Water authorities and laboratories still send two people in a dinghy to fetch a few litres of lake water. We want a small automatic water sampling boat that one person can launch from the bank, sold through our dealers in survey equipment.

1. Volume is 200 boats a year. It is a mid-priced product: cost matters, but a lost boat or a spoiled sample costs the customer more.
2. It sails to a programmed point, holds there in a wind of 8 m/s, samples and returns unattended. The shore keeps contact at 1 km.
3. It brings back two separate samples in the laboratories' own 1.9 L cans, 142 x 85 mm in plan and 201 mm high over the neck. Payload is 4 kg, cans included.
4. Water comes from the top 100 mm. The line is flushed before each sample, and a can fills within 5 minutes. Whatever the sample touches on its way must be cheap to replace.
5. It runs 3 hours on a charge, at 22.2 V to suit our dealers' chargers.
6. With antennas fitted it stays within 1.1 x 0.45 x 0.42 m. It weighs at most 10 kg without samples.
7. Loaded, it floats in 100 mm of water and can touch bottom without resting on its drive. No gap may let a 12 mm finger reach moving parts.
8. Flooded, it stays afloat. A fault in the sampling gear must not stop it coming home.
9. It survives a 5 g stop against a pier, a 150 N tow from the bow and a hand leaning on any cover with 100 N.
10. It lives in fresh water and full sun. Dealers must be able to replace battery, electronics and sampling gear with hand tools, without cutting the hull.
11. We have a general workshop for machining, sheet metal, welding, plastics forming and assembly. Outside suppliers do moulding, casting, printing, cutting, coating and circuit boards.

**Design reasoning**

**Two cans, a pump and a battery in one metre**

The payload moves and everything else stays put, so I place the cans first. Two cans in line would need 284 mm of length and take the space of the pump or the electronics. Side by side they need 142 mm of length and 173 mm of width, and they sit amidships. Empty, the boat floats a little stern-down, and filling the cans brings it nearly level. The price is heel: one full can puts 1.9 kg of water 44 mm off the centreline. A broad hull with a centre keel and two side sponsons resists that. The boat comes out 1,000 mm long and 398 mm wide over its fender.

The battery and electronics go aft under a large hatch, and the sampling gear goes forward under a round one. Two bulkheads part the bays, so a leak at a hose joint stays away from the electronics.

**Steering without a rudder, and propellers that stay wet**

One propeller and a rudder would be cheaper, but a rudder does nothing when the boat stands still, and holding station is most of the job. Two propellers 190 mm apart steer by their difference in thrust and can turn the boat on the spot. Side-on, an 8 m/s wind pushes with about 5 N (0.5 x 1.2 x 8² x 1.1 x 0.12 m²), and less from ahead. I estimate 24 N of thrust from each 48 mm propeller at 6,000 rpm, so the boat can turn its bow to the wind and hold.

Each propeller then needs about 0.13 N m; the motor is rated 0.25 and peaks at 0.38. At 320 rpm per volt, 6,000 rpm takes 18.8 V of back voltage. That leaves little on a nearly empty pack, so top speed will sag toward the end. A motor inside the hull would need a shaft seal. I use flooded outrunners with potted windings, and no shaft crosses the hull.

To touch bottom safely, the thrusters sit in two tunnels. The shaft lies 29.5 mm above the keel line and the nozzle's radius is 28.5 mm, so the keel grounds first, by 1 mm. The tunnel roof is at 60 mm. My flotation sums put the water beside the propellers at 66 mm with empty cans, and at 64 mm on the high side with one can full. Four millimetres over the roof is thin, and the roof can't come lower, because the nozzle already fills all but 3 mm of the height between roof and keel line. Whether waves let air in stays open; if they do, the hull must be drawn to float deeper aft.

The duct is moulded in glass-filled nylon. It combines motor seat, nozzle, ribs and foot, and one mould serves both sides. A guard ring in its mouth and a steel grille behind, with 8.5 mm between bars, keep fingers out. The ring costs thrust: it covers about a quarter of the annulus round the motor.

**Moving water without wetting the pump**

A diaphragm pump would put valves and a chamber in the sample's way. A peristaltic pump touches the water only with its tube, and its standing rollers shut the line. Three rollers press a 6.4 x 9.6 mm silicone tube to 2.7 mm, less than its two 1.6 mm walls. I reckon on 3.9 mL a turn, so 130 rpm gives about 500 mL a minute and a can fills in 3.8 minutes. The head takes about 0.3 N m; the stepper gives 0.5 N m at that speed. A second bearing in the pump's cover takes about 30 N of the 55 N roller load off the motor.

For two cans I could fit two pumps, but a second stepper alone weighs 482 g and the flushing path would still need a valve. Two pinch valves weigh 440 g together and do both jobs. At rest they shut both can tubes, and the line rinses overboard. A valve that pulls in opens its can and shuts the waste tube. Its 6.6 mm stroke leaves 3.0 mm, again under the two walls. Besides tube, the sample meets only the intake with its strainer, bought barbed fittings, a small flow meter and two turned outlets.

A rinse overboard ends at the branch ahead of the valves, and alone it would leave the last 0.4 m or so to each can unwashed. With its fittings that stretch holds about 12 mL. So between two rinses the sampler board opens the can's valve, pumps 2.5 turns of water up the tube (2.5 x 3.9 = 9.8 mL) and runs back four turns to draw it out. It runs back as far after each fill, so that no old water waits in the tube to be pushed into the next can.

The intake is under the forefoot. Its strainer unscrews from a port that takes a drop hose for deeper samples.

**Shells, and what is bonded into them**

At 200 a year, an injection mould for a metre-long hull is out of proportion. Hull, deck and can well are formed from ASA sheet, which weathers well, with draft and generous corners. Hull and deck have 2.5 mm walls and meet in 8 mm flanges under a rubber fender. Most sheet pieces are cut by laser: ABS rails and bulkheads, aluminium shelves and tray, foam and rubber seals. Fittings, rotor and rollers are turned; the pump's housing and cover are milled. The hatches are routed from 8 mm ASA.

A formed skin is too thin for threads. Under each hatch I bond a 12 mm frame with brass inserts in blind holes, so no water follows a screw. Over each tunnel a 10 mm aluminium plate on a rubber gasket takes the thruster's screws, also in blind threads.

The can well is open to spray, so it drains through a pipe to a plug in the keel, used ashore. The pipe is welded to the hull and the well hangs from the deck, so they can't be trusted to meet exactly. A flanged hollow screw clamps the joint from inside the well and allows 4 mm of offset.

**Power, and coming home with a dead sampler**

The pack is 22.2 V and 16 Ah, or 355 Wh. Both motors at their peak draw about 25 A (2 x 0.38 / 0.03) and the rest 2.5 A. A 30 A main fuse should carry that only as a short peak; steady full thrust takes about 11 A (2 x 0.13 / 0.03 + 2.5). The autopilot, radio, modem and satellite receiver have their own fused converter. Only data and ground join them to the sampler board, so a fault there leaves the boat able to steer. The deck button opens the main relay and stops every drive.

The power devices stand to starboard and the control box to port. The sampler's loom and the satellite leads cross the middle bay in two conduits high above the bilge.

**Assembly and service**

Rails, drain pipe, bulkheads, foam and conduits go into the open hull, then thrusters, tray, shelves and the pump on its bed. The deck is fitted out separately and bonded on, and the drain joint is clamped. The tube set, electronics and battery then go in through the hatches.

They come out the same way. The pump bed is 148 mm across and the round opening 152 mm. Its tubes part at three joiners and the flow meter, and its wiring at one plug. The flow meter comes out with the bed, once the ear clamp on its suction tube is cut, and so does the bow's leak probe, which peels off the keel. The battery lifts out by its handle, and the radio shelf is held by two screws.

**Against the brief**

The model that follows doesn't yet have the changes I ask for below; they must be settled before it is released.

- Volume and price: the processes suit 200 a year; not costed.
- Launch by one person: the boat needs a carrying handle, which the model doesn't have yet; then to be tested.
- Station in 8 m/s wind, and contact at 1 km: to be tested afloat.
- Two cans, 4 kg: they fit on paper, with 0.7 mm at each outer side and 3 mm between them. Cans vary and bulge when full, so this is to be tested.
- Top 100 mm: the intake should draw from no deeper than about 70 mm; to be tested.
- Flushing: missed in part. The last 90 mm or so to each can is not rinsed, because the water turns back short of it; how close it can come without dripping into the can has to be tested. Cheap wetted parts: not costed. Filling in 5 minutes: 3.8 by calculation; to be tested.
- 22.2 V: met. Three hours: to be tested; the mean draw must stay under 118 W (355 / 3). At full thrust the motors alone take nearly 200 W and the pack lasts under two hours.
- Size: met at 1,000 x 398 x 370 mm.
- 10 kg: missed. I add up about 11.2 kg, of which the battery with its tray and straps is 2.1. At least 1.2 kg must come off, and what a foamed fender, thinner hatches and a lighter pack of the same energy can give has to be worked out. That lifts the boat by about 4 mm (1.2 kg over 0.27 m² of waterline area), which is all the water over the tunnel roof, so the hull must be drawn leaner under water until the propellers lie as deep as now.
- 100 mm of water: draft is about 72 mm loaded, by estimate; to be tested. Grounding: clear by 1 mm on paper and on a flat bottom, which a formed hull's own variation can use up. Keel and sponsons need skids at least as deep as that variation; then to be tested. Fingers: met, 8.5 mm at the widest gap.
- Afloat when flooded: 5.1 L of foam leaves about 1.1 kg in hand, by estimate. That is little; to be tested.
- Sampler fault: met for an electrical one, by the separate supply. A failed suction tube floods the bow bay and, through the fore bulkhead's limber holes, the middle one. Whether the propellers then stay under water has to be worked out, and coming home like that is to be tested.
- 5 g stop: the battery pushes 96 N on an end tab. At the tab's tip that bends it to 92 MPa, about half the alloy's yield. Hull, fender and full cans: to be tested.
- 150 N tow: the ring's 18 mm lever puts about 360 N into the eye's shank (150 x 18 / 7.5). A plate spreads it under the deck; the skin is to be tested.
- 100 N on a hatch: the larger one sags about 0.6 mm by calculation while it is 8 mm thick; a thinner one, and the deck under it, are to be tested.
- Fresh water: how long the flooded motors and their bearings last is to be tested. Sun: to be tested. Service with hand tools: met for battery, electronics and the pump on its bed. The tubes clamped to the can outlets lie behind the round opening's edge, so reaching those is to be tested.

design.py (build123d, millimetres) builds the pieces and their assembly, and ends with product, the parts list, where each made piece names the folder of its shop programs. Its other words: bodies: what moves as one, the first standing still; joins: how the copies of a body hold; joints: a tree, each at 0 in the pose drawn; cables: drawn only; order: each copy with the way it comes from, and how far; show: about six seconds of the product at work; carries: the load of its use; yearly: how many are made in a year; spec: the ratings, loads, sizes and flows of such a product; drives: what moves each axis; tools: tool points with their payload; balances: it walks, flies, swims or balances. Part 1 of 4:

FILE: design.py
"""Automatic water sampling boat: twin ducted thrusters, a peristaltic pump, two pinch valves and two sample cans."""
import functools
import math

from build123d import *

# x runs from the stern to the bow, y to port, z up from the keel.

# ---------------------------------------------------------------- hull, deck and fender
WALL = 2.5
GLUE, FILLED_GAP = 0.1, 0.6  # bond line, and the gap that the adhesive fills over a bulkhead and beside a rail
SHEER = 97  # height of the seam between hull and deck
STERN, BOW, HALF_BEAM = 13, 987, 186  # the seam's outline, inside the fender
TAPER_X, TAPER_R, TAPER_ANGLE, ENTRY_R = 345, 1800, 13, 595  # the sides close toward the bow in two arcs
QUARTER_R, NOSE_R = 16, 36
FLANGE = 8  # glue flange under the fender
ROOT_FOOT, ROOT_SLOPE, ROOT_R, ROOT_WALL = 2.4, 40, 4, 2.7  # bevel at the root of the deck's flange
FENDER_R, FENDER_OUT = 12, 13
CABIN_Z, FOREDECK_Z = 181, 156
TUNNEL_Z = 60  # roof of the two tunnels that take the thrusters; it stays under water with empty cans
# x; keel: half width, z; top of the keel band: y, z; tunnel roof: inner y, outer y, z; sponson: inner y, outer y, z
HULL_ROWS = [
    (STERN, 47, 0, 51, 22, 62, 128, TUNNEL_Z, 141, 172, 0),
    (175, 47, 0, 51, 22, 62, 128, TUNNEL_Z, 141, 172, 0),
    (340, 68, 0, 73, 12, 85, 130, 30, 142, 172, 0),
    (440, 86, 0, 90, 12, 102, 131, 30, 143, 169, 0),
    (550, 97, 0, 100, 13, 113, 133, 43, 143, 164, 16),
    (630, 97, 0, 99, 15, 116, 131, 60, 139, 157, 37),
    (680, 89, 0, 91, 16, 114, 126, 73, 134, 150, 59),
    (740, 76, 0, 78, 16, 106, 117, 84, 125, 139, 83),
    (790, 60, 0, 62, 17, 94, 104, 84, 113, 126, 84),
    (845, 44, 8, 46, 22, 76, 86, 84, 94, 106, 84),
    (900, 18, 42, 21, 53, 46, 56, 84, 65, 81, 84),
    (950, 8, 80, 17, 82, 26, 33, 84, 39, 51, 84),
    (BOW, 4, 83, 8, 83.5, 12, 15, 84, 18, 26, 84),
]
HULL_BLENDS = (9, 8, 11, 11, 10, 12)
# x; cabin edge: y, z; foot of the cabin: y, z; shoulder: y, z
DECK_ROWS = [
    (STERN, 128, CABIN_Z, 137, 146, 177, 127),
    (200, 130, CABIN_Z, 140, 149, 177, 133),
    (412, 130, CABIN_Z, 141, 154, 175, 146),
    (470, 130, 172, 145, 156, 172, 150),
    (535, 128, 160, 146, 156, 166, 154),
    (605, 112, FOREDECK_Z, 132, FOREDECK_Z, 159, FOREDECK_Z),
    (730, 92, FOREDECK_Z, 112, FOREDECK_Z, 139, FOREDECK_Z),
    (825, 62, 149, 82, 149, 108, 148),
    (895, 40, 139, 56, 139, 76, 138),
    (944, 22, 130, 34, 130, 48, 129),
    (BOW, 8, 122, 14, 122, 23, 122),
]
DECK_BLENDS = (9, 14, 8)
HULL_LOFTS, DECK_LOFTS = (175, 440, 790, 920), (412, 605, 730)  # where the flat seats end
# stern and bow: rake (x for each mm from the seam), length of the rounding, its width on the end face and at the seam
HULL_ENDS = ((0.14, 18, 10, 18), (-0.25, 14, 6, 17))
DECK_ENDS = ((0.5, 17, 9, 18), (-0.45, 14, 7, 17))
FOREFOOT_X, FOREFOOT_HALF, FOREFOOT_Z = (843, 967), 71, (1, 19)  # the arrow-shaped block under the bow
PLINTH_X, PLINTH_HALF, PLINTH_KNEE, APRON_Z, PLINTH_SLOPE = (408, 662), 124, 603, 166, 7  # the raised rim round the cans

# ---------------------------------------------------------------- hatches
HATCH_T, HATCH_EDGE, HATCH_LAND = 8, 1, 16
HATCH_X, HATCH_L, HATCH_W, HATCH_R = 210, 274, 228, 8
HATCH_HOLES = [(x, y) for x in (-110, 0, 110) for y in (-105, 105)] + [(-128, 0), (128, 0)]
ROUND_X, ROUND_R, COAMING_Z = 769, 93, 166
ROUND_HOLES = [(83 * math.cos(math.radians(a)), 83 * math.sin(math.radians(a))) for a in range(30, 360, 60)]
ROUND_OPENING = 76  # radius
GASKET_T, GASKET_SET, GASKET_W, SPACER_D = 3, 2, 14, 6  # foam as cut, and as squeezed when the hatch seats on its spacers
FRAME_T, FRAME_W, FRAME_BOSS = 12, 11, 12  # plastic frames, bonded under the deck, grow with the hatches in the sun
FRAME_INSERT_D, FRAME_HOLE_L = 4, 9  # M3 inserts, trapped under the deck in blind holes, so that no water follows a screw

# ---------------------------------------------------------------- cans and deck fittings
WELL_X, WELL_L, WELL_W, WELL_R = 511, 158, 186, 14
WELL_FLOOR, WELL_DRAFT, WELL_WALL, WELL_FLANGE = 47, 2.6, 2, (5, 7)  # a tub, which keeps spray and overflow out of the hull
SUMP_D, SUMP_DEPTH, WELL_DRAIN_D = 66, 8, 40  # a pipe lets the well out through the keel, ashore
KEEL_HOLE, PLUG_RECESS = 25, (21.8, 4)  # the pipe's plug lies flush in the keel, so the lake never reaches the sump's joint
SUMP_HOLE, SUMP_NECK, SUMP_FLANGE, SUMP_FLANGE_T, PLUG_KEY = 24, 16, 38, 3, 6  # the sump may land 4 off the pipe, any way
SUMP_SEAL_T, SUMP_SEAL_SET = 6, 4  # closed-cell foam as cut, and as squeezed when the sump screw's neck seats on the pipe
GRIP_Z, GRIP_W, GRIP_H, GRIP_T = 125, 30, 20, 8  # two foam pads hold each can with about 24 N, against 14 N of lift in a brimming well
CAN_X, CAN_Y, CAN_L, CAN_W, CAN_H, CAN_WALL = WELL_X, 44, 142, 85, 172, 1.2
NECK_X, NECK_D, NECK_TOP, CAP_D, CAP_H, CAP_T = 40, 32, 201, 38, 20, 3
SPOUT_Z = 7  # the elbow's barb, above the cap
OUTLET_X, OUTLET_FLANGE, OUTLET_T = 620, 28, 4
BARB_D, BARB_ROOT, BARB_L, BARB_BORE = 7.4, 6.6, 15, 4.5  # for a hose of 6.4 bore
STEM_D, STEM_PITCH, STEM_L, STEM_RUNOUT = 12, 1.5, 12, 2.5  # M12 x 1.5
SEAL_T, SEAL_SET = 1, 0.8  # flat rubber as cut and as squeezed
HOSE_D, TUBE_D, TUBE_BORE = 11, 9.6, 6.4
WHIP_X, WHIP_YS, WHIP_H, WHIP_D = 400, (-108, -54, 108), 186, 12
SMA_D, SMA_L, SMA_NUT_T = 6.35, 10, 2  # 1/4-36 SMA socket
WHIP_Z = SMA_NUT_T + 1  # a whip clears the nut, and tightens on the end of its socket
BUTTON_AT, CHARGE_AT = (370, -74), (370, 74)
PROBE_Y, PROBE_Z = -90, 141
BREATHER_Y = 60  # on the transom, level with the probe socket
POD_X, POD_Y, POD_L, POD_W, POD_H, PAD_T = 700, 114, 45, 36, 14, 1
DOME_X, DOME_Y, DOME_D, DOME_H, DOME_TURN = 642, 138, 18, 22, 52
DOME_LEAD_D, DOME_LEAD = 3, [(0, 0, -22), (0, 0, 36), (30.5, 0, 7)]  # the antenna lead, and its corners from the dome's foot
EYE_X, EYE_D, EYE_WIRE = 947, 26, 5
EYE_SHANK, EYE_PLATE, EYE_PLATE_T = 15, (44, 30), 3  # the plate spreads a tow line's pull; the eye is bedded in sealant
WASTE_X, WASTE_Z, WASTE_FLANGE, WASTE_T = 684, 126, 22, 3  # on the port side
INTAKE_X, BOW_DRAIN_X, DRAIN_Z = 905, 875, 24  # intake and bow drain lie under the forefoot, the stern drain in the transom
SOCKET_FLANGE, SOCKET_FLANGE_T, SOCKET_D, SOCKET_L = 28, 3, 20, 9  # their sockets are solvent-welded over 500 mm2, which 2 N m on the plug loads with 0.5 MPa
SOCKET_HOLE, SOCKET_SPIGOT_L = 15, 1.5  # the spigot is shorter than the skin is thick, so the plug clamps skin and flange together
INTAKE_T, PORT_D, PORT_L = 2, 8, 7  # the strainer unscrews from an M8 x 1 port, which takes a drop hose for samples from a depth

# ---------------------------------------------------------------- inner structure
BULKHEAD_XS, BULKHEAD_T = (418, 602), 3  # their middles
LIMBER_R, LIMBER_YS = 6, (-60, 0, 60)  # the middle bay runs out through the fore bulkhead to the bow's leak probe and drain, and breathes over it, under the plinth
RAIL_X, RAIL_Y, RAIL_T, RAIL_Z, POST_W, PEDESTAL_Z = (70, 788), 34, 10, 20, 16, 76
INSERT_D, INSERT_L, INSERT_HOLE_L = 5, 6, 9  # M4 heat-set insert
# 5.1 L of closed-cell foam lift 4.3 kg and keep the flooded boat afloat; its other pieces weigh 3.2 kg in water
FOAM_Y, FOAM_Z, FOAM_W, FOAM_H = 127, 92.5, 60, 70  # a block on each side of the well, and one across the bow bay
SIDE_FOAM_X, SIDE_FOAM = 50, [(118.1, 64), (176, 64), (176, 106), (142, 140), (118.1, 140)]  # its aft end, and its section (y, z)
CONDUIT_Y, CONDUIT_Z, CONDUIT_D, CONDUIT_WALL, CONDUIT_OUT = 106, 138, 20, 1.5, 4  # they carry the leads over the middle bay, and the hull's air to its vent
GLAND_HOLE, GLAND_THREAD = 12.2, 10  # glands, sockets, domes and button come with their own seals, which are left off
LEAK_XS = (690, 58)  # a leak probe on the keel in the bow bay, and one at the transom, where the battery bay is lowest afloat
TAP_DRILL, PITCH = {3: 2.5, 4: 3.3}, {3: 0.5, 4: 0.7}

# ---------------------------------------------------------------- thrusters; their z points aft from the motor's face, y up
THRUSTER_X, THRUSTER_Y, THRUSTER_Z = 93, 95, 29.5  # the shafts lie 1.5 propeller radii under water with empty cans
MOTOR_D, MOTOR_L, MOTOR_BASE, MOTOR_PCD, STATOR_D, SHAFT_D, SHAFT_END = 30, 30, 6, 22, 24, 4, 57
PROP_D, PROP_PITCH, PROP_HUB_D, PROP_HUB_L, PROP_WAIST = 48, 48, 12.4, 20, 4
DRIVE_PIN_Z, DRIVE_SLOT = 31.5, (2.2, 3)
BLADE = [(4, 11, 3), (8.5, 14, 2.6), (13, 18, 2.2), (17.5, 19, 1.8), (21.5, 14, 1.4), (PROP_D / 2 - 0.3, 6, 1.2)]  # radius, chord, thickness
DUCT_Z, DUCT_BORE, DUCT_D, HUB_D, NOSE_L, LUG_R = (23, 63), 50, 57, 32, 24, 30
DUCT_WALL, DUCT_DRAFT, MOTOR_SEAT = 2.5, 0.6, 4
FOOT_T, FOOT_W, FOOT_Z, FOOT_HOLES = 4.4, 44, (-48, -7), [(x, z) for x in (-17, 17) for z in (-15, -41)]
LEAD_Z, LEAD_WAY = -17, 6
GRILLE_T, GRILLE_PITCH, GUARD_R, GUARD_T = 1, 10, 21, 2  # grille and guard ring leave no gap of 12 for a finger
BACKING_X, BACKING_T, BACKING_TAP = (98, 156), 10, 7  # the foot's threads are blind, and take its screws over any roof from 1 to 3 thick
ROOF_SEAL_T, ROOF_SEAL_SET, LEAD_HOLE = 2, 1.6, 12.5  # soft rubber under the plate, as cut and as the foot's screws squeeze it; it seals all five holes, and lets plate and roof move
BACKING_RELIEF = (130, 3)  # clears the tips of the screws in the shelf above

# ---------------------------------------------------------------- battery and electrics; every fuse, plug and device screw lies under the rear opening
BATTERY_X, BATTERY_L, BATTERY_W, BATTERY_H = 190, 190, 76, 65
HANDLE_L, HANDLE_H = 80, 24  # the pack lifts straight out by it
TRAY_L, TRAY_W, TRAY_H, TRAY_T, TRAY_SCREW = 226, 84, 26, 1.5, 104
STOP_X, STOP_W, STOP_H, STOP_RELIEF = 97, 40, 16, 2  # a tab at each end of the tray holds the battery in a collision
STRAP_PITCH, STRAP_W, STRAP_T, BATTERY_PAD_T = 110, 20, 1.5, 2
SHELF_X, SHELF_Y, SHELF_T, SHELF_SCREW, POST_X = 94, (41, 104), 3, (121, 17), 313  # a shelf lies on a backing plate aft, and on its rail's post
ESC_AT, BLOCK_AT, RELAY_AT, FUSE_AT = [(162, -88), (242, -88)], (138, -54), (210, -56), (265, -54)
ESC_EARS, BLOCK_EARS, RELAY_EAR, FUSE_EARS = 33, 37, 21, 33
BLOCK_WAYS, BLOCK_PITCH = 4, 14  # fused ways: two speed controllers, navigation, sampler
BUTTON_FUSE_AT, CHARGE_FUSE_AT, BRANCH_PITCH, BRANCH_H = (287, -84), (299, -84), 14, 16
BOX_AT, BOX_L, BOX_W, BOX_H, BOX_WALL, BOX_EAR, LID_T = (221, 71), 170, 60, 34, 2.5, (91, 23), 3
BOX_POSTS, BOX_CORNER, LID_SEAL = [(x, y) for x in (-80, 80) for y in (-24, 24)], (74, 19), (1.4, 1.2)  # the seal's groove: width, depth
BOARD_L, BOARD_W, BOARD_T, BOARD_Z = 124, 50, 1.6, 10
BOARD_HOLES = [(x, y) for x in (-48, 48) for y in (-21, 21)]
CONNECTOR_Z, PLUG_Y = 5, 10.5  # two plugs on each end of the board, each in line with its gland
RADIO_SHELF_L, RADIO_SHELF_Y, RADIO_SHELF_T = 92, (-97, 40), 1.5  # it comes out through the hatch on two screws
MODULE_X, MODULE_W, MODULE_T, JACK_X, JACK_PITCH = 319, 28, 14, 6, 14  # the radios' aft ends, and their antenna jacks from there
RADIO_Y, GNSS_Y, MODEM_Y, PILOT_AT, DIODE_AT, CONVERTER_AT = -82, -52, -22, (341, 17), (384, 17), (389, -44)

# ---------------------------------------------------------------- sampler; it passes through the round opening on its bed
BED_T, BED_R, BED_SCREWS = 4, 74, (709, 827)
# the pump's z points up from the motor's face, and its tube leaves toward -x
PUMP_X, PUMP_MOUTH, PUMP_W, PUMP_H, PUMP_FLOOR, RACE_R = 747, 42, 68, 37.5, 8, 28
# a ledge in the race and a lip on the cover stand level with the rotor's cheeks: the flattened tube, 15 wide, can drift 2.5 between them, and its bore has 3.9 of roller to spare
LEDGE_R, LIP_R, LIP_H = 26, 24, 3.5
PUMP_BOLTS, COVER_BOLTS, PUMP_SEAT, PUMP_SLOT = [(-35, 9), (27, -27)], [(-35, -9), (27, 27)], 8, 9
COVER_T, COVER_SPIGOT, SPIGOT_D, COVER_POCKET = 6, 6, 55.94, 3.5  # the spigot centres the rotor's upper bearing on the race
KEY_HOLE, KEY_Z, COVER_TAP_L, WEEP_D, WEEP_Z, SHAFT_SEAL_T = 4, 19, 14, 4, 10.2, 5  # a split tube drains by the weep hole, away from the motor
ROTOR_Z, ROTOR_D, ROTOR_CORE, CHEEK_T, ROTOR_GAP = 8.5, 46, 15, 3, 20
JOURNAL_D, JOURNAL_SHOULDER, JOURNAL_BEARING = 10.01, (12.5, 1), (10, 19, 5)  # 6800; it takes 30 of the rollers' 55 N off the motor
ROLLER_D, ROLLER_L, ROLLER_ORBIT, SHIM_T = 16, 18.8, 17.3, 0.5  # the rollers close the tube to 2.7, under its two walls of 1.6; 0.2 of end play
ROLLER_ANGLES, PIN_D, PIN_L = (0, 120, 240), 4, 26
BEARING_D, BEARING_W, BEARING_SHOULDER = 9, 4, 8  # 684, 4 x 9 x 4
STEPPER_S, STEPPER_L, STEPPER_PITCH, STEPPER_PILOT, STEPPER_SHAFT, STEPPER_SOCKET_Z = 42.3, 60, 31, 22, 5, -14  # NEMA 17
ROLLER_BORE, PIN_BORE = 8.94, 3.97  # outer rings and pins are pressed in
ROTOR_BORE, PILOT_BORE, COVER_BORE = 5.02, 22.1, 19.03  # shaft, pilot and upper bearing slide in
TUBE_STOP_D, TUBE_STOP_L, TUBE_BEND = 14, 4, 19  # two stops on the pump's tube bear on the housing, so that it can't creep
VALVE_X, VALVE_Y, VALVE_D, VALVE_EARS, VALVE_LEVELS, VALVE_STROKE, COIL_Z = 789, 55, 30, 20, (36, 49), 6.6, (-28, 18)
CROSS_X, CROSS_HUB = 821, 6
JOINER_XS, JOINER_HUB, METER_X, METER_HUB = (748, 736), 2, 820, 9  # the tube set parts from the boat at three joiners and the flow meter, under the round hatch
JUNCTION_X, JUNCTION_SCREW, JUNCTION_LEAD, JUNCTION_NOSE = 813, 12, (-3, -11), 11  # the junction box hangs under the bed, and its lead rises through it
LOOM_D, COUPLING_X, COUPLING_Z = 7, 751, 142  # that lead meets the loom in a plug and socket over the pump, in the middle of the round opening
COUPLING_D, COUPLING_NOSE, COUPLING_SOCKET_L, COUPLING_PLUG_L, COUPLING_CLIP = 18, (12, 10), 36, 42, 11  # the plug's nose: across, long; the clip, from the socket's mouth

# ---------------------------------------------------------------- heights and places that follow from the sizes
BACKING_Z = WALL + ROOF_SEAL_SET  # underside, over the tunnel's roof
SHELF_Z = TUNNEL_Z + BACKING_Z + BACKING_T  # underside
SHELF_TOP = SHELF_Z + SHELF_T
BATTERY_Z = RAIL_Z + TRAY_T + BATTERY_PAD_T
BED_Z = PEDESTAL_Z + BED_T  # top
FOOT_Y = TUNNEL_Z - SEAL_SET - THRUSTER_Z
CAP_Z = WELL_FLOOR + NECK_TOP + CAP_T  # top
SUMP_Z = WELL_FLOOR - SUMP_DEPTH
TUBE_R = RACE_R - TUBE_D / 2
LEDGE_Z = ROTOR_Z + CHEEK_T
TUBE_Z = LEDGE_Z + ROTOR_GAP / 2
SEAM_SECTION = Plane((STERN, 0, SHEER), x_dir=(-1, 0, 0), z_dir=(0, 1, 0))  # x outward, y up
UP = (Align.CENTER, Align.CENTER, Align.MIN)
DOWN = (Align.CENTER, Align.CENTER, Align.MAX)


# ================================================================ the lines of hull and deck
def half_beam(x):
    """Half width of the seam's outline at x."""
    turn = math.radians(TAPER_ANGLE)
    if x <= TAPER_X + TAPER_R * math.sin(turn):
        return HALF_BEAM - TAPER_R + math.sqrt(TAPER_R**2 - max(x - TAPER_X, 0) ** 2)
    centre_x, centre_y = TAPER_X + (TAPER_R - ENTRY_R) * math.sin(turn), HALF_BEAM - TAPER_R + (TAPER_R - ENTRY_R) * math.cos(turn)
    return centre_y + math.sqrt(ENTRY_R**2 - (x - centre_x) ** 2)


def outline(grow=0):
    """The seam's outline in plan, grown by so much."""
    knee = TAPER_X + TAPER_R * math.sin(math.radians(TAPER_ANGLE))
    with BuildSketch(mode=Mode.PRIVATE) as plan:
        with BuildLine() as side:
            Polyline((STERN, 0), (STERN, HALF_BEAM), (TAPER_X, HALF_BEAM))
            RadiusArc((TAPER_X, HALF_BEAM), (knee, half_beam(knee)), TAPER_R)
            RadiusArc((knee, half_beam(knee)), (BOW, half_beam(BOW)), ENTRY_R)
            Line((BOW, half_beam(BOW)), (BOW, 0))
            mirror(about=Plane.XZ)
        make_face()
        fillet([v for v in plan.vertices() if v.X < STERN + 1 and abs(v.Y) > 1], QUARTER_R)
        fillet([v for v in plan.vertices() if v.X > BOW - 1 and abs(v.Y) > 1], NOSE_R)
        if grow:
            offset(amount=grow)
    return plan.sketch


def seam_line():
    return outline().wire().moved(Location((0, 0, SHEER)))


def faired(rows, x):
    """The row at x, on fair curves that pass through the given rows and never overshoot them."""
    rates = [[(v - u) / (b[0] - a[0]) for u, v in zip(a, b)] for a, b in zip(rows, rows[1:])]
    slopes = [rates[0], *([2 * p * q / (p + q) if p * q > 0 else 0 for p, q in zip(a, b)] for a, b in zip(rates, rates[1:])), rates[-1]]
    k = max([0] + [i for i, row in enumerate(rows[:-1]) if row[0] <= x])
    h = rows[k + 1][0] - rows[k][0]
    t = (x - rows[k][0]) / h
    return [(1 + 2 * t) * (1 - t) ** 2 * a + t * (1 - t) ** 2 * h * p + t * t * (3 - 2 * t) * b + t * t * (t - 1) * h * q for a, b, p, q in zip(rows[k], rows[k + 1], slopes[k], slopes[k + 1])][1:]


def rake(side, x):
    """The sections lean with the end faces, and stand upright 130 from them."""
    aft, fore = HULL_ENDS if side < 0 else DECK_ENDS
    return aft[0] * max(1 - (x - STERN) / 130, 0) ** 2 + fore[0] * max(1 - (BOW - x) / 130, 0) ** 2


def corners(side, x):
    """Corners of the section at x, from the starboard seam to the port seam and a little past both. side: -1 hull, 1 deck."""
    if side < 0:
        keel, keel_z, band, band_z, inner, outer, roof, heel, bilge, sole = faired(HULL_ROWS, x)
        half = [(keel, keel_z), (band, band_z), (inner, roof), (outer, roof), (heel, sole), (bilge, sole)]
    else:
        row = faired(DECK_ROWS, x)
        half = list(zip(row[::2], row[1::2]))
    (y, z), seam = half[-1], half_beam(x)
    half.append((seam + (seam - y) * 6 / abs(z - SHEER), SHEER - 6 * side))
    return [Vector(x + rake(side, x) * side * (z - SHEER), way * y, z) for way in (-1, 1) for y, z in half[::way]]


def blended(side, points):
    """Each corner with the two points where its blend begins and ends."""
    sizes = HULL_BLENDS if side < 0 else DECK_BLENDS
    wanted = [0, *sizes[::-1], *sizes, 0]
    fits = [min(1, 0.85 * (b - a).length / (s + t)) for a, b, s, t in zip(points, points[1:], wanted, wanted[1:])]
    net = [points[0]]
    for k, p in enumerate(points[1:-1], 1):
        net += [p + (points[k - 1] - p).normalized() * wanted[k] * fits[k - 1], p, p + (points[k + 1] - p).normalized() * wanted[k] * fits[k]]
    return net + [points[-1]]


def moved_in(side, net, runs, depth, facing, spread=0):
    """The net moved inward by depth, square to the skin, and kept in its own plane.
    runs: the skin's way along the boat at each point; spread: it keeps that depth for so far fore and aft."""
    moved = []
    for k, (p, run) in enumerate(zip(net, runs)):
        normals = [(b - a).cross(run).normalized() * side for a, b in ((net[max(k - 1, 0)], p), (p, net[min(k + 1, len(net) - 1)])) if a is not b]
        shift = (normals[0] + normals[-1]) * ((depth + spread * max(abs(n.X) for n in normals)) / (1 + normals[0].dot(normals[-1])))
        moved.append(p + shift - run * (shift.dot(facing) / run.dot(facing)))
    return moved


def station(side, x, depth=0, spread=0):
    """The net of the section at x, on the outside or so deep under it."""
    net, ahead = (blended(side, corners(side, at)) for at in (x, x + 0.01))
    facing = Vector(1, 0, -side * rake(side, x))
    return moved_in(side, net, [b - a for a, b in zip(net, ahead)], depth, facing, spread) if depth else net


def spans(net):
    """The net cut into its straight runs and blends, closed across the seam."""
    return [part for k in range(0, len(net) - 2, 3) for part in (net[k:k + 2], net[k + 1:k + 4])] + [net[-2:], [net[-1], net[0]]]


def section(net):
    return Wire([Edge.make_bezier(*part) if len(part) > 2 else Edge.make_line(*part) for part in spans(net)])


@functools.cache
def skin(side, depth=0):
    """The lofted body of the hull (side -1) or the deck (1), with rounded, raked end faces; with depth, the room inside it."""
    faces, ends = [], HULL_ENDS if side < 0 else DECK_ENDS
    for end, way, (lean, length, width, at_seam) in zip((STERN, BOW), (1, -1), ends):
        facing = Vector(1, 0, -side * lean).normalized()
        rim = corners(side, end)
        flat = moved_in(side, rim, [facing] * len(rim), width, facing)
        narrow = (rim[-1].Y - at_seam) / flat[-1].Y
        flat = [Vector(p.X, p.Y * narrow, p.Z) if end == BOW or p in (flat[0], flat[-1]) else p for p in flat]
        flat = [p + facing * way * depth for p in blended(side, flat)]
        edge = [p - Vector((p - flat[0]).dot(facing) / facing.X, 0, 0) for p in station(side, end + way * depth / facing.X, depth)]
        faces += [Face.make_bezier_surface(list(rows)) for rows in zip(spans(station(side, end + way * length, depth)), spans(edge), spans(flat))]
        faces.append(Face(section(flat)))
    joints = [STERN + ends[0][1], *(HULL_LOFTS if side < 0 else DECK_LOFTS), BOW - ends[1][1]]
    for first, last in zip(joints, joints[1:]):
        steps = max(round((last - first) / 18), 5)
        faces += Shell.make_loft([section(station(side, first + (last - first) * k / steps, depth)) for k in range(steps + 1)]).faces()
    return Solid(Shell(Face.sew_faces(faces)[0])).fix()


def forefoot(depth=0):
    (aft, stem), (aft_z, stem_z) = FOREFOOT_X, FOREFOOT_Z
    with BuildPart(mode=Mode.PRIVATE) as block:
        with BuildSketch(Plane.XY.offset(-5)) as plan:
            Polygon((aft, -FOREFOOT_HALF), (stem, 0), (aft, FOREFOOT_HALF), align=None)
            fillet(plan.vertices(), 13)
            if depth:
                offset(amount=-depth)
        extrude(amount=SHEER + 9 + depth, taper=-3)
        sole = Plane((aft, 0, aft_z), z_dir=(aft_z - stem_z, 0, stem - aft)).offset(depth)
        split(bisect_by=sole)
        fillet(block.faces().sort_by(Axis.Z)[0].edges(), 10 - depth)
    return block.part


def plinth_z(x):
    return APRON_Z + max(PLINTH_KNEE - x, 0) * math.tan(math.radians(PLINTH_SLOPE))


def plinth(depth=0):
    (aft, fore), base = PLINTH_X, FOREDECK_Z - 8
    with BuildPart(mode=Mode.PRIVATE) as block:
        with BuildSketch(Plane.XY.offset(base - depth)):
            with Locations(((aft + fore) / 2, 0)):
                RectangleRounded(fore - aft - 1.4 * depth, 2 * PLINTH_HALF - 1.4 * depth, 24 - 0.7 * depth)
        extrude(amount=46, taper=18)
        with BuildSketch(Plane.XZ) as top:
            Polygon(*[(x, plinth_z(x) - depth) for x in (aft - 10, PLINTH_KNEE, fore + 10)], (fore + 10, 220), (aft - 10, 220), align=None)
            fillet(top.vertices().sort_by_distance((PLINTH_KNEE, APRON_Z, 0))[0], 40 + depth)
        extrude(amount=HALF_BEAM, both=True, mode=Mode.SUBTRACT)
        fillet([e for e in block.edges() if all(v.Z > APRON_Z - depth - 1 for v in e.vertices()) and abs(e.center().Y) + abs(e.center().X - PLINTH_KNEE) > 10], 7 - depth)
    return block.part


def coaming(depth=0):
    with BuildPart(mode=Mode.PRIVATE) as ring:
        with BuildSketch(Plane.XZ) as profile:
            top, foot = COAMING_Z - depth, 132 - depth
            Polygon((ROUND_X, foot), (ROUND_X + ROUND_R + 10 - 0.75 * depth, foot), (ROUND_X + ROUND_R - 0.75 * depth, top), (ROUND_X, top), align=None)
            fillet(profile.vertices().group_by(Axis.Y)[-1].sort_by(Axis.X)[-1], 5 - depth)
        revolve(axis=Axis((ROUND_X, 0, 0), (0, 0, 1)))
    return ring.part


@functools.cache
def body(side, depth=0):
    """Hull or deck as one solid; with depth, the room inside it."""
    with BuildPart(mode=Mode.PRIVATE) as whole:
        add(skin(side, depth), clean=False)
        if side < 0:
            add(forefoot(depth), clean=False)
            fillet([e for e in whole.edges(Select.NEW) if e.center().Z < SHEER - 7], 4 + depth)
        else:
            add([plinth(depth), coaming(depth)], clean=False)
            fillet([e for e in whole.edges(Select.NEW) if e.center().Z > 135], 6 + depth)
    return whole.part


def deck_form(depth=0):
    """The deck on the bevel over which the sheet is drawn into the tool; with depth, the room under both."""
    slope, under = math.radians(ROOT_SLOPE), depth * ROOT_WALL / WALL
    foot, base = ROOT_FOOT - under * math.tan(slope / 2), WALL - under
    with BuildPart(mode=Mode.PRIVATE) as form:
        with BuildSketch(SEAM_SECTION):
            Polygon((foot + 1 / math.tan(slope), base - 1), (-7, base + (foot + 7) * math.tan(slope)), (-7, base - 1), align=None)
        sweep(path=seam_line())
        add(body(1, depth), clean=False)
        fillet([e for e in form.edges(Select.NEW) if e.center().Z > SHEER + base + 1], ROOT_R + depth)
    return form.part


def shell(side):
    """Hull or deck as it leaves the forming tool, with its flange trimmed."""
    outside, room = (deck_form(depth) if side > 0 else body(side, depth) for depth in (0, WALL))
    with BuildPart(mode=Mode.PRIVATE) as formed:
        with BuildSketch(Plane.XY.offset(SHEER)):
            add(outline(FLANGE))
        extrude(amount=side * WALL)
        add(outside.split(Plane.XY.offset(SHEER), Keep.TOP if side > 0 else Keep.BOTTOM), clean=False)
        add(room, clean=False, mode=Mode.SUBTRACT)
    return formed.part


def seat(origin, outward, x_dir=(0, 1, 0)):
    """A fitting's place on the outer skin, z pointing out."""
    return Plane(origin, x_dir=x_dir, z_dir=outward).location


def waste_seat():
    (shoulder, seam), ahead = corners(1, WASTE_X)[-2:], corners(1, WASTE_X + 1)[-2:]
    share = (shoulder.Z - WASTE_Z) / (shoulder.Z - seam.Z)
    here, there = (a + (b - a) * share for a, b in ((shoulder, seam), ahead))
    return seat(here, (there - here).cross(seam - shoulder), there - here)


def eye_seat():
    here, there = (corners(1, x)[4] for x in (EYE_X, EYE_X + 1))
    return seat((here.X, 0, here.Z), (here.Z - there.Z, 0, there.X - here.X))


FOREFOOT_SLOPE = (FOREFOOT_Z[1] - FOREFOOT_Z[0]) / (FOREFOOT_X[1] - FOREFOOT_X[0])
INTAKE, BOW_DRAIN = (seat((x, 0, FOREFOOT_Z[0] + (x - FOREFOOT_X[0]) * FOREFOOT_SLOPE), (FOREFOOT_SLOPE, 0, -1)) for x in (INTAKE_X, BOW_DRAIN_X))
DRAIN = seat((STERN + HULL_ENDS[0][0] * (SHEER - DRAIN_Z), 0, DRAIN_Z), (-1, 0, -HULL_ENDS[0][0]))
PROBE, BREATHER = (seat((STERN + DECK_ENDS[0][0] * (PROBE_Z - SHEER), y, PROBE_Z), (-1, 0, DECK_ENDS[0][0])) for y in (PROBE_Y, BREATHER_Y))
SCUPPER, SUMP = seat((WELL_X, 0, 0), (0, 0, -1)), Location((WELL_X, 0, SUMP_Z))
WASTE, EYE = waste_seat(), eye_seat()
BUTTON, CHARGE = Location((*BUTTON_AT, CABIN_Z)), Location((*CHARGE_AT, CABIN_Z))
WHIPS = [Location((WHIP_X, y, CABIN_Z)) for y in WHIP_YS]
SIDES = (1, -1)  # port, starboard
OUTLETS = [Location((OUTLET_X, side * CAN_Y, APRON_Z)) for side in SIDES]
DOMES = [Location((DOME_X, side * DOME_Y, FOREDECK_Z), (0, 0, -side * DOME_TURN)) for side in SIDES]
HATCH, ROUND = Location((HATCH_X, 0, CABIN_Z)), Location((ROUND_X, 0, COAMING_Z))
HATCH_SCREWS = [HATCH * Location(at) for at in HATCH_HOLES] + [ROUND * Location(at) for at in ROUND_HOLES]
THRUSTERS = [Plane((THRUSTER_X, side * THRUSTER_Y, THRUSTER_Z), x_dir=(0, -1, 0), z_dir=(-1, 0, 0)).location for side in SIDES]
FOOT_SCREWS = [seat((THRUSTER_X - z, side * THRUSTER_Y + x, TUNNEL_Z), (0, 0, -1)) for side in SIDES for x, z in FOOT_HOLES]
MOTOR_LEADS = [seat((THRUSTER_X - LEAD_Z, side * THRUSTER_Y, TUNNEL_Z), (0, 0, -1)) for side in SIDES]
# holes drilled in the two shells: places and diameter
HULL_HOLES = [(FOOT_SCREWS, 4.5), (MOTOR_LEADS, LEAD_HOLE), ([INTAKE], STEM_D + 0.2), ([DRAIN, BOW_DRAIN], SOCKET_HOLE), ([SCUPPER], KEEL_HOLE)]
DECK_HOLES = [(HATCH_SCREWS, 3.4), ([*WHIPS, EYE], 6.5), ([*OUTLETS, WASTE, BREATHER, *DOMES], STEM_D + 0.2), ([CHARGE, PROBE], 16.25), ([BUTTON], 19.25)]


# ================================================================ shells, hatches and inner structure
def drills(holes):
    return [place * Solid.make_cylinder(d / 2, WALL + 4, Plane.XY.offset(-WALL - 2)) for places, d in holes for place in places]


def make_hull():
    with BuildPart() as hull:
        add(shell(-1), clean=False)
        add(drills(HULL_HOLES), clean=False, mode=Mode.SUBTRACT)
    return hull.part


def deck_openings():
    with BuildSketch(mode=Mode.PRIVATE) as openings:
        with Locations((HATCH_X, 0)):
            RectangleRounded(HATCH_L - 2 * HATCH_LAND, HATCH_W - 2 * HATCH_LAND, HATCH_R + 2)
        with Locations((WELL_X, 0)):
            RectangleRounded(WELL_L, WELL_W, WELL_R)
        with Locations((ROUND_X, 0)):
            Circle(ROUND_OPENING)
    return openings.sketch


def make_deck():
    with BuildPart() as deck:
        add(shell(1), clean=False)
        with BuildSketch(Plane.XY.offset(FOREDECK_Z)):
            add(deck_openings())
        extrude(amount=50, clean=False, mode=Mode.SUBTRACT)
        add(drills(DECK_HOLES), clean=False, mode=Mode.SUBTRACT)
    return deck.part


def well_body(grow=0):
    """The inside of the can well, which is also its forming tool; grown, its outside."""
    top = plinth_z(WELL_X) + 20
    with BuildPart(mode=Mode.PRIVATE) as tub:
        flare = 22.5 * math.tan(math.radians(WELL_DRAFT)) + grow
        with BuildSketch(Plane.XY.offset(top)):
            with Locations((WELL_X, 0)):
                RectangleRounded(WELL_L + 2 * flare, WELL_W + 2 * flare, WELL_R + flare)
        extrude(amount=WELL_FLOOR - grow - top, taper=WELL_DRAFT)
        fillet(tub.faces().sort_by(Axis.Z)[0].edges(), 6 + grow)
        with Locations((WELL_X, 0, SUMP_Z - grow)):
            Cone(SUMP_D / 2 - SUMP_DEPTH + 0.4 * grow, SUMP_D / 2 + 0.4 * grow, SUMP_DEPTH, align=UP)
        fillet(tub.faces().sort_by(Axis.Z)[0].edges(), 4 + grow)
        fillet(tub.faces().filter_by(Plane.XY).sort_by(Axis.Z)[1].inner_wires()[0].edges(), 6 - grow)
    return tub.part


def well_rim(length, width, thickness, depth=0):
    """A slab that hangs so deep under the sloping deck round the well."""
    with BuildPart(mode=Mode.PRIVATE) as slab:
        with BuildSketch(Plane.XZ):
            Polygon(*[(x, plinth_z(WELL_X) + (WELL_X - x) * math.tan(math.radians(PLINTH_SLOPE)) - WALL - GLUE - depth - t)
                      for x, t in ((WELL_X - length / 2, 0), (WELL_X - length / 2, thickness), (WELL_X + length / 2, thickness), (WELL_X + length / 2, 0))], align=None)
        extrude(amount=width / 2, both=True)
    return slab.part


def make_can_well():
    with BuildPart() as well:
        add(well_body(WELL_WALL))
        add(well_rim(WELL_L + 40, WELL_W + 40, 60, -60), mode=Mode.SUBTRACT)
        add(well_rim(WELL_L + 2 * WELL_FLANGE[0], WELL_W + 2 * WELL_FLANGE[1], WELL_WALL))
        add(well_body(), mode=Mode.SUBTRACT)
        with Locations(SUMP):
            Hole(SUMP_HOLE / 2, 2 * WELL_WALL)
    return well.part


SUMP_NECK_L = WELL_WALL + SUMP_SEAL_SET
WELL_DRAIN_L = SUMP_Z - SUMP_NECK_L - WALL - GLUE
WELL_DRAIN_SEAT, WELL_DRAIN_MOUTH = PLUG_RECESS[1] - WALL - GLUE, (STEM_D + 0.5, STEM_RUNOUT + 0.5)  # the plug's seat; the mouth clears the run-out of the sump screw's thread


def make_well_drain():
    """A pipe that is solvent-welded into the keel while the hull is open, tapped right through for plug and sump screw; it also props the well."""
    r, spigot, recess, bore, top = WELL_DRAIN_D / 2, (KEEL_HOLE - GLUE) / 2, PLUG_RECESS[0] / 2, STEM_D / 2, WELL_DRAIN_L
    mouth, thread_end = WELL_DRAIN_MOUTH[0] / 2, top - WELL_DRAIN_MOUTH[1]
    return turned([(recess, -WALL), (spigot - 0.4, -WALL), (spigot, 0.4 - WALL), (spigot, 0), (r, 0), (r, top), (mouth, top), (mouth, thread_end),
                   (bore, thread_end), (bore, WELL_DRAIN_SEAT), (recess, WELL_DRAIN_SEAT)])


def make_sump_gasket():
    return plate(with_circles(Circle(WELL_DRAIN_D / 2), [(0, 0)], SUMP_NECK + 1, Mode.SUBTRACT), SUMP_SEAL_T)


def sump_screw_profile():
    """Half outline from the tip up to the flange, which bears on z = 0."""
    r, neck, rim, tip = STEM_D / 2, SUMP_NECK / 2, SUMP_FLANGE / 2, -SUMP_NECK_L - STEM_L
    return [(r - 1, tip), (r, tip + 1), (r, -SUMP_NECK_L), (neck - 0.3, -SUMP_NECK_L), (neck, 0.3 - SUMP_NECK_L), (neck, 0), (rim, 0), (rim, SUMP_FLANGE_T - 1), (rim - 1, SUMP_FLANGE_T)]


def make_sump_screw():
    """It goes in from the well once the deck is bonded, and clamps the sump where that has landed; the well's floor gives 1.5 up or down under 30 N.
    The hexagon for the plugs' key is also the water's way."""
    profile = sump_screw_profile()
    with BuildPart() as hollow:
        add(turned([(0, profile[0][1]), *profile, (0, SUMP_FLANGE_T)]))
        with BuildSketch(Plane.XY.offset(SUMP_FLANGE_T)):
            RegularPolygon(PLUG_KEY / 2, 6, major_radius=False)
        extrude(amount=profile[0][1] - SUMP_FLANGE_T, mode=Mode.SUBTRACT)
    return hollow.part


def make_drain_socket():
    """A flanged boss of the hull's own plastic; z = 0 is the face that is welded to the inside of the skin."""
    bore, spigot, rim, boss = STEM_D / 2, (SOCKET_HOLE - GLUE) / 2, SOCKET_FLANGE / 2, SOCKET_D / 2
    return turned([(bore, SOCKET_SPIGOT_L), (spigot - 0.3, SOCKET_SPIGOT_L), (spigot, SOCKET_SPIGOT_L - 0.3), (spigot, 0), (rim, 0), (rim, -SOCKET_FLANGE_T),
                   (boss + 1, -SOCKET_FLANGE_T), (boss, -SOCKET_FLANGE_T - 1), (boss, 0.5 - SOCKET_L), (boss - 0.5, -SOCKET_L), (bore, -SOCKET_L)])


def make_can_grip():
    return plate(RectangleRounded(GRIP_W, GRIP_H, 4), GRIP_T)


def hatch(shape, holes):
    with BuildPart(mode=Mode.PRIVATE) as lid:
        add(shape)
        extrude(amount=HATCH_T)
        chamfer(lid.faces().sort_by(Axis.Z)[-1].edges(), HATCH_EDGE)
        with Locations(*[(x, y, HATCH_T) for x, y in holes]):
            CounterSinkHole(1.7, 3.4, counter_sink_angle=90)
    return lid.part


def rear_band(width):
    """A band so wide round the rear opening."""
    with BuildSketch(mode=Mode.PRIVATE) as band:
        RectangleRounded(HATCH_L - 2 * (HATCH_LAND - width), HATCH_W - 2 * (HATCH_LAND - width), HATCH_R - 2)
        RectangleRounded(HATCH_L - 2 * HATCH_LAND, HATCH_W - 2 * HATCH_LAND, HATCH_R + 2, mode=Mode.SUBTRACT)
    return band.sketch


def round_band(width):
    with BuildSketch(mode=Mode.PRIVATE) as band:
        Circle(ROUND_OPENING + width)
        Circle(ROUND_OPENING, mode=Mode.SUBTRACT)
    return band.sketch


def with_circles(shape, places, d, mode):
    with BuildSketch(mode=Mode.PRIVATE) as changed:
        add(shape)
        with Locations(*places):
            Circle(d / 2, mode=mode)
    return changed.sketch


def plate(shape, thickness):
    """A flat piece, standing on z = 0."""
    with BuildPart(mode=Mode.PRIVATE) as flat:
        with BuildSketch():
            add(shape)
        extrude(amount=thickness)
    return flat.part


def blind_depth(d, thread):
    """To the end of the drill's full diameter, under a blind thread so deep; its point goes further."""
    return round(thread + 1.6 * PITCH[d], 1)


def blind_tapped(piece, places, d, thread):
    """The piece with blind threads at these places, whose z points out of the metal."""
    r, depth = TAP_DRILL[d] / 2, blind_depth(d, thread)
    with BuildPart(mode=Mode.PRIVATE) as drilled:
        add(piece)
        with Locations(*places):
            add(turned([(0, 0), (d / 2, 0), (d / 2, -thread), (r, -thread), (r, -depth), (0, -depth - 0.6 * r)]), mode=Mode.SUBTRACT)
    return drilled.part


def frame(band, holes):
    with BuildPart(mode=Mode.PRIVATE) as bonded:
        add(plate(with_circles(band, holes, FRAME_BOSS, Mode.ADD), FRAME_T))
        with Locations(*[(x, y, FRAME_T) for x, y in holes]):
            Hole(FRAME_INSERT_D / 2, FRAME_HOLE_L)
    return bonded.part


def make_rear_hatch():
    return hatch(RectangleRounded(HATCH_L, HATCH_W, HATCH_R), HATCH_HOLES)


def make_round_hatch():
    return hatch(Circle(ROUND_R), ROUND_HOLES)


def make_rear_gasket():
    return plate(with_circles(rear_band(GASKET_W), HATCH_HOLES, SPACER_D, Mode.SUBTRACT), GASKET_T)


def make_round_gasket():
    return plate(with_circles(round_band(GASKET_W), ROUND_HOLES, SPACER_D, Mode.SUBTRACT), GASKET_T)


def make_rear_frame():
    return frame(rear_band(FRAME_W), HATCH_HOLES)


def make_round_frame():
    return frame(round_band(FRAME_W), ROUND_HOLES)


def make_eye_plate():
    return plate(with_circles(RectangleRounded(*EYE_PLATE, 12), [(0, 0)], 6.5, Mode.SUBTRACT), EYE_PLATE_T)


def bulkhead(index, limbers=()):
    """A bulkhead that fills the section; its x is the boat's y, its y the boat's z."""
    x = BULKHEAD_XS[index]
    nets = [[Vector(p.Y, p.Z) for p in station(side, x, WALL + gap, BULKHEAD_T / 2)] for side, gap in ((-1, GLUE), (1, FILLED_GAP))]
    seam = min(net[-2].X + (net[-1].X - net[-2].X) * (SHEER - net[-2].Y) / (net[-1].Y - net[-2].Y) for net in nets)
    with BuildPart(mode=Mode.PRIVATE) as wall:
        with BuildSketch():
            with BuildLine():
                for net in nets:
                    for part in spans([Vector(-seam, SHEER), *net[1:-1], Vector(seam, SHEER)])[:-1]:
                        Bezier(*part) if len(part) > 2 else Line(*part)
            make_face()
            with Locations(*[(side * RAIL_Y, 0) for side in SIDES]):
                Rectangle(RAIL_T + 2 * FILLED_GAP, 2 * (RAIL_Z + GLUE), mode=Mode.SUBTRACT)
            with Locations(*[(side * CONDUIT_Y, CONDUIT_Z) for side in SIDES]):
                Circle(CONDUIT_D / 2 + GLUE, mode=Mode.SUBTRACT)
            for place in limbers:
                with Locations(place):
                    Circle(LIMBER_R, mode=Mode.SUBTRACT)
        extrude(amount=BULKHEAD_T, dir=(0, 0, 1))
    return wall.part


RAIL_INSERTS = [(BATTERY_X - TRAY_SCREW, RAIL_Z), (BATTERY_X + TRAY_SCREW, RAIL_Z), (POST_X, SHELF_Z), *[(x, PEDESTAL_Z) for x in BED_SCREWS]]
STRAP_XS = (BATTERY_X - STRAP_PITCH / 2, BATTERY_X + STRAP_PITCH / 2)


def make_aft_bulkhead():
    return bulkhead(0)


def make_fore_bulkhead():
    """It has a limber hole in each of the keel's three channels, and in each sponson."""
    *_, heel, bilge, sole = faired(HULL_ROWS, BULKHEAD_XS[1])
    return bulkhead(1, [*[(y, WALL) for y in LIMBER_YS], *[(side * (heel + bilge) / 2, sole + WALL) for side in SIDES]])


CONDUIT_L = BULKHEAD_XS[1] - BULKHEAD_XS[0] + BULKHEAD_T + 2 * CONDUIT_OUT


def make_conduit():
    return ring(CONDUIT_D - 2 * CONDUIT_WALL, CONDUIT_D, CONDUIT_L, -CONDUIT_L / 2)


def rail_outline():
    """A post carries the shelves; another, and an arm that rises over the forefoot, carry the sampler's bed."""
    (aft, fore), foot, half, (bed_aft, bed_fore) = RAIL_X, WALL + GLUE, POST_W / 2, BED_SCREWS
    with BuildSketch(mode=Mode.PRIVATE) as side:
        Polygon((aft, foot), (fore, foot), (bed_fore + half, 48), (bed_fore + half, PEDESTAL_Z), (bed_fore - half, PEDESTAL_Z), (bed_fore - half, 58), (fore - 12, RAIL_Z),
                (bed_aft + POST_W, RAIL_Z), (bed_aft + half, PEDESTAL_Z), (bed_aft - half, PEDESTAL_Z), (bed_aft - POST_W, RAIL_Z),
                (POST_X + POST_W, RAIL_Z), (POST_X + half, SHELF_Z), (POST_X - half, SHELF_Z), (POST_X - half, RAIL_Z), (aft, RAIL_Z), align=None)
        fillet([v for v in side.vertices() if abs(v.Y - RAIL_Z) < 0.1 and v.X > POST_X], 6)
        with Locations(*[(x, RAIL_Z) for x in STRAP_XS]):
            Rectangle(STRAP_W + 4, 2 * STRAP_T + 3, mode=Mode.SUBTRACT)  # the battery straps pass under the tray
        with Locations(*[(x, foot) for x in (110, 380, 630, 750)]):
            Circle(5, mode=Mode.SUBTRACT)  # limber holes
    return side.sketch


def make_floor_rail():
    with BuildPart() as rail:
        with BuildSketch():
            add(rail_outline())
        extrude(amount=RAIL_T)
        with Locations(*[Plane((x, z, RAIL_T / 2), z_dir=(0, 1, 0)) for x, z in RAIL_INSERTS]):
            Hole(INSERT_D / 2, INSERT_HOLE_L)
    return rail.part


FOAM_L = BULKHEAD_XS[1] - BULKHEAD_XS[0] - BULKHEAD_T - 2 * GLUE
SIDE_FOAM_L = BULKHEAD_XS[0] - BULKHEAD_T / 2 - GLUE - SIDE_FOAM_X


def make_foam_block():
    with BuildPart() as block:
        Box(FOAM_L, FOAM_W, FOAM_H)
    return block.part


def make_side_foam():
    with BuildPart() as block:
        with BuildSketch(Plane.YZ):
            Polygon(*SIDE_FOAM, align=None)
        extrude(amount=SIDE_FOAM_L / 2, both=True)
    return block.part


def make_pod_pad():
    return plate(RectangleRounded(POD_L - 4, POD_W - 4, 4), PAD_T)


def make_sealing_washer():
    with BuildPart() as washer:
        Cylinder(10.5, SEAL_T, align=UP)
        Hole(STEM_D / 2)
    return washer.part


def stem_profile(flange, thickness):
    """Half outline of a hose fitting from its inner barb up to its flange, which bears on z = 0."""
    r, tip = STEM_D / 2, -STEM_L - BARB_L
    return [*[(x, tip + z) for x, z in barb_profile()], (r - 1, -STEM_L), (r, -STEM_L + 1), (r, 0), (flange / 2, 0), (flange / 2, thickness - 1), (flange / 2 - 1, thickness)]


def barb_profile():
    """Half outline of a two-tooth barb, from its tip."""
    root, crest = BARB_ROOT / 2, BARB_D / 2
    return [(root - 0.3, 0), (crest, 4), (root, 5), (crest, 9), (root, 10), (root, BARB_L)]


def turned(profile):
    """A piece revolved about z from its half outline of (radius, z)."""
    with BuildPart(mode=Mode.PRIVATE) as piece:
        with BuildSketch(Plane.XZ):
            Polygon(*profile, align=None)
        revolve(axis=Axis.Z)
    return piece.part


def make_hose_outlet():
    top = OUTLET_T + BARB_L
    return turned([(BARB_BORE / 2, -STEM_L - BARB_L), *stem_profile(OUTLET_FLANGE, OUTLET_T), *[(x, top - z) for x, z in barb_profile()[::-1]], (BARB_BORE / 2, top)])


def make_waste_outlet():
    return turned([(BARB_BORE / 2, -STEM_L - BARB_L), *stem_profile(WASTE_FLANGE, WASTE_T), (BARB_BORE / 2, WASTE_T)])


# ================================================================ thrusters
def duct_nose(inset=0):
    with BuildPart(mode=Mode.PRIVATE) as nose:
        with BuildSketch(Plane.XZ):
            with BuildLine():
                EllipticalCenterArc((0, 1), HUB_D / 2 - inset, NOSE_L + 1 - inset, start_angle=-90, arc_size=90)
                Polyline((HUB_D / 2 - inset, 1), (0, 1), (0, inset - NOSE_L))
            make_face()
        revolve(axis=Axis.Z)
    return nose.part

def duct_front(reach=60):
    """All that lies ahead of the mould's parting: the motor's seat, the ribs' trailing edges and the nozzle's mouth."""
    return turned([(0, FOOT_Z[0] - 20), (reach, FOOT_Z[0] - 20), (reach, DUCT_Z[0]), (DUCT_BORE / 2, DUCT_Z[0]), (HUB_D / 2 - 0.5, 0), (0, 0)])


def duct_hollow():
    """What the core forms ahead of the parting: a cross in the nose, the seat of the motor's spigot, and the lead's way up the pylon."""
    with BuildPart(mode=Mode.PRIVATE) as hollow:
        with BuildSketch():
            Rectangle(HUB_D, LEAD_WAY)
            Rectangle(LEAD_WAY, HUB_D)
        extrude(amount=-NOSE_L, taper=DUCT_DRAFT)
        add(duct_nose(DUCT_WALL), mode=Mode.INTERSECT)
        Cylinder(4.6, 2.5, align=DOWN)
        with BuildSketch(Plane.XY.offset(DUCT_Z[0])):
            Rectangle(LEAD_WAY + 1, DUCT_BORE / 2 - 0.5, align=(Align.CENTER, Align.MIN))
        extrude(amount=LEAD_Z - 4 - DUCT_Z[0], taper=DUCT_DRAFT)
        with PolarLocations(MOTOR_PCD / 2, 4, 45):
            Cylinder(1.7, MOTOR_SEAT, align=DOWN)
    return hollow.part


def lug_cores():
    """The lugs are cored from the front, up to the pilot holes of their screws."""
    with BuildPart(mode=Mode.PRIVATE) as cores:
        with Locations((0, 0, DUCT_Z[0] - 6)), PolarLocations(LUG_R, 4, 45):
            Cone(2.2, 1.7, DUCT_Z[1] - DUCT_Z[0] - 5, align=UP)
    return cores.part


def foot_pins():
    """The holes in the foot, which a slide forms."""
    return [Solid.make_cylinder(d / 2, depth, Plane((x, FOOT_Y, z), z_dir=(0, -1, 0))) for x, z, d, depth in [*[(x, z, 4.5, FOOT_T) for x, z in FOOT_HOLES], (0, LEAD_Z, 6, 7.5)]]


def foot_thickness(z):
    return FOOT_T - (DUCT_Z[0] - z) * math.tan(math.radians(DUCT_DRAFT))


def make_thruster_duct():
    (inlet, outlet), bore, outside, lean = DUCT_Z, DUCT_BORE / 2, DUCT_D / 2, math.tan(math.radians(DUCT_DRAFT))
    with BuildPart() as duct:
        with BuildSketch(Plane.XY.offset(inlet)):  # the ribs carry the nozzle and keep weed out
            with PolarLocations(outside / 2 + 6, 8):
                Rectangle(outside - 8, DUCT_WALL + 0.3)
        extrude(amount=-inlet - 12, taper=DUCT_DRAFT)
        add(turned([(11, -10), (HUB_D / 2 + 1, -9), (outside - 0.6, inlet - 3), (outside - 0.2, inlet), (11, inlet)]), mode=Mode.INTERSECT)
        add(duct_nose())
        add(turned([(GUARD_R + way * (GUARD_T / 2 + (z - 3) * lean), z) for way, z in ((-1, 3), (1, 3), (1, inlet), (-1, inlet))]))  # the guard ring
        with BuildSketch(Plane.XZ) as pylon:
            half, front = LEAD_WAY / 2 + DUCT_WALL, LEAD_Z - 4 - DUCT_WALL
            Polygon((-half - (inlet - front) * lean, inlet), (-half, front), (half, front), (half + (inlet - front) * lean, inlet), align=None)
            fillet(pylon.vertices().group_by(Axis.Y)[0], 4)
        extrude(amount=FOOT_Y - 1, dir=(0, 1, 0))
        with BuildSketch(Plane.XZ.offset(-FOOT_Y)) as foot:
            half, front = FOOT_W / 2, FOOT_Z[0]
            Polygon((-half - (inlet - front) * lean, inlet), (-half, front), (half, front), (half + (inlet - front) * lean, inlet), align=None)
            fillet(foot.vertices().group_by(Axis.Y)[0], 5)
        slab = extrude(amount=FOOT_T, dir=(0, -1, 0), mode=Mode.PRIVATE)
        add(slab.split(Plane((0, FOOT_Y - FOOT_T, inlet), z_dir=(0, 1, lean))))
        add(duct_front(), mode=Mode.INTERSECT)
        with BuildSketch(Plane.XZ):  # the nozzle, with a round lip
            with BuildLine():
                ThreePointArc((bore, inlet), ((bore + outside) / 2, inlet - 1.8), (outside, inlet))
                Polyline((outside, inlet), (outside - 1.2, outlet), (bore + 0.5, outlet), (bore, inlet))
            make_face()
        revolve(axis=Axis.Z)
        with Locations((0, 0, inlet)), PolarLocations(LUG_R, 4, 45):  # lugs for the grille
            Cone(4.3, 3.8, outlet - inlet, align=UP)
        with Locations((0, 0, outlet)), PolarLocations(LUG_R, 4, 45):
            Cone(1.05, 1.2, 12, align=DOWN, mode=Mode.SUBTRACT)
        with PolarLocations(MOTOR_PCD / 2, 4, 45):  # the motor's screws go in from the front
            with Locations((0, 0, -MOTOR_SEAT)):
                Cone(3.3, 3, NOSE_L, align=DOWN, mode=Mode.SUBTRACT)
        add([duct_hollow(), lug_cores(), *foot_pins()], mode=Mode.SUBTRACT)
    return duct.part


def blade_section(radius, chord, thickness, hand=1):
    """Alike at both edges, so that it works astern too, and set at the pitch angle."""
    angle = min(math.degrees(math.atan(PROP_PITCH / (2 * math.pi * radius))), 55)
    with BuildSketch(mode=Mode.PRIVATE) as foil:
        with BuildLine():
            for way in SIDES:
                Bezier(*[Vector(way * x * chord / 2, way * y * thickness * 2 / 3).rotate(Axis.Z, hand * angle) for x, y in ((1, 0), (0.9, 1), (-0.9, 1), (-1, 0))])
        make_face()
    return foil.sketch


def blade_plane(radius):
    return Plane((radius, 0, MOTOR_L + PROP_HUB_L / 2), x_dir=(0, 1, 0), z_dir=(1, 0, 0))


def propeller(hand):
    """Three blades on a hub that is drafted both ways; hand: 1 right, -1 left."""
    with BuildPart(mode=Mode.PRIVATE) as blade:
        for radius, chord, thickness in BLADE:
            with BuildSketch(blade_plane(radius)):
                add(blade_section(radius, chord, thickness, hand))
        loft()
    waist, front, back, lean = PROP_HUB_D / 2, MOTOR_L, MOTOR_L + PROP_HUB_L, math.tan(math.radians(DUCT_DRAFT))
    bore, mouth = SHAFT_D / 2 + 0.05, SHAFT_D / 2 + 0.05 + lean * PROP_HUB_L / 2
    with BuildPart(mode=Mode.PRIVATE) as screw:
        add(turned([(mouth, front), (waist - 0.2, front), (waist, front + PROP_WAIST), (waist - lean * (PROP_HUB_L - PROP_WAIST), back), (mouth, back), (bore, (front + back) / 2)]))
        with PolarLocations(0, 3):
            add(blade.part)
        with Locations((0, 0, front)):
            Box(2 * PROP_HUB_D, *DRIVE_SLOT, align=UP, mode=Mode.SUBTRACT)  # takes the drive pin
    return screw.part


def make_port_propeller():
    return propeller(-1)


def make_starboard_propeller():
    return propeller(1)


def make_weed_grille():
    with BuildPart() as grille:
        with BuildSketch():
            Circle(DUCT_BORE / 2 + 2.5)
            Circle(DUCT_BORE / 2, mode=Mode.SUBTRACT)
            for y in range(-2 * GRILLE_PITCH, 3 * GRILLE_PITCH, GRILLE_PITCH):
                with Locations((0, y)):
                    Rectangle(2 * math.sqrt((DUCT_BORE / 2 + 1.2) ** 2 - y * y), 1.5)
            Rectangle(1.5, DUCT_BORE + 2)
            with PolarLocations(LUG_R, 4, 45):
                Circle(3.8)
                Circle(1.6, mode=Mode.SUBTRACT)
        extrude(amount=GRILLE_T)
    return grille.part


def make_foot_gasket():
    with BuildPart() as gasket:
        with BuildSketch():
            with Locations((THRUSTER_X - sum(FOOT_Z) / 2, 0)):
                RectangleRounded(FOOT_Z[1] - FOOT_Z[0], FOOT_W, 5)
            with Locations(*[(THRUSTER_X - z, x) for x, z in FOOT_HOLES]):
                Circle(2.25, mode=Mode.SUBTRACT)
            with Locations((THRUSTER_X - LEAD_Z, 0)):
                Circle(4, mode=Mode.SUBTRACT)
        extrude(amount=SEAL_T)
    return gasket.part


BACKING_GLAND = (THRUSTER_X - LEAD_Z, 0)
FOOT_TAPS, SHELF_TAPS = [(THRUSTER_X - z, x) for x, z in FOOT_HOLES], [(SHELF_SCREW[0], side * SHELF_SCREW[1]) for side in SIDES]


def backing_outline():
    with BuildSketch(mode=Mode.PRIVATE) as shape:
        with Locations((sum(BACKING_X) / 2, 0)):
            RectangleRounded(BACKING_X[1] - BACKING_X[0], FOOT_W + 2, 5)
        with Locations(BACKING_RELIEF):
            Circle(7, mode=Mode.SUBTRACT)
    return shape.sketch


def make_roof_gasket():
    with BuildPart() as gasket:
        with BuildSketch():
            with Locations((sum(BACKING_X) / 2, 0)):
                RectangleRounded(BACKING_X[1] - BACKING_X[0], FOOT_W + 2, 5)
            with Locations(*FOOT_TAPS):
                Circle(2.25, mode=Mode.SUBTRACT)
            with Locations(BACKING_GLAND):
                Circle(LEAD_HOLE / 2, mode=Mode.SUBTRACT)
        extrude(amount=ROOF_SEAL_T)
    return gasket.part


def tapped(shape, thickness, *groups):
    """A plate with groups of tapped holes: (places, thread)."""
    with BuildPart(mode=Mode.PRIVATE) as flat:
        add(plate(shape, thickness))
        for places, d in groups:
            with Locations(*places):
                Hole(d / 2)
    return flat.part


def make_backing_plate():
    through = tapped(backing_outline(), BACKING_T, (SHELF_TAPS, 4), ([BACKING_GLAND], 12))
    return blind_tapped(through, [Plane((x, y, 0), z_dir=(0, 0, -1)) for x, y in FOOT_TAPS], 4, BACKING_TAP)
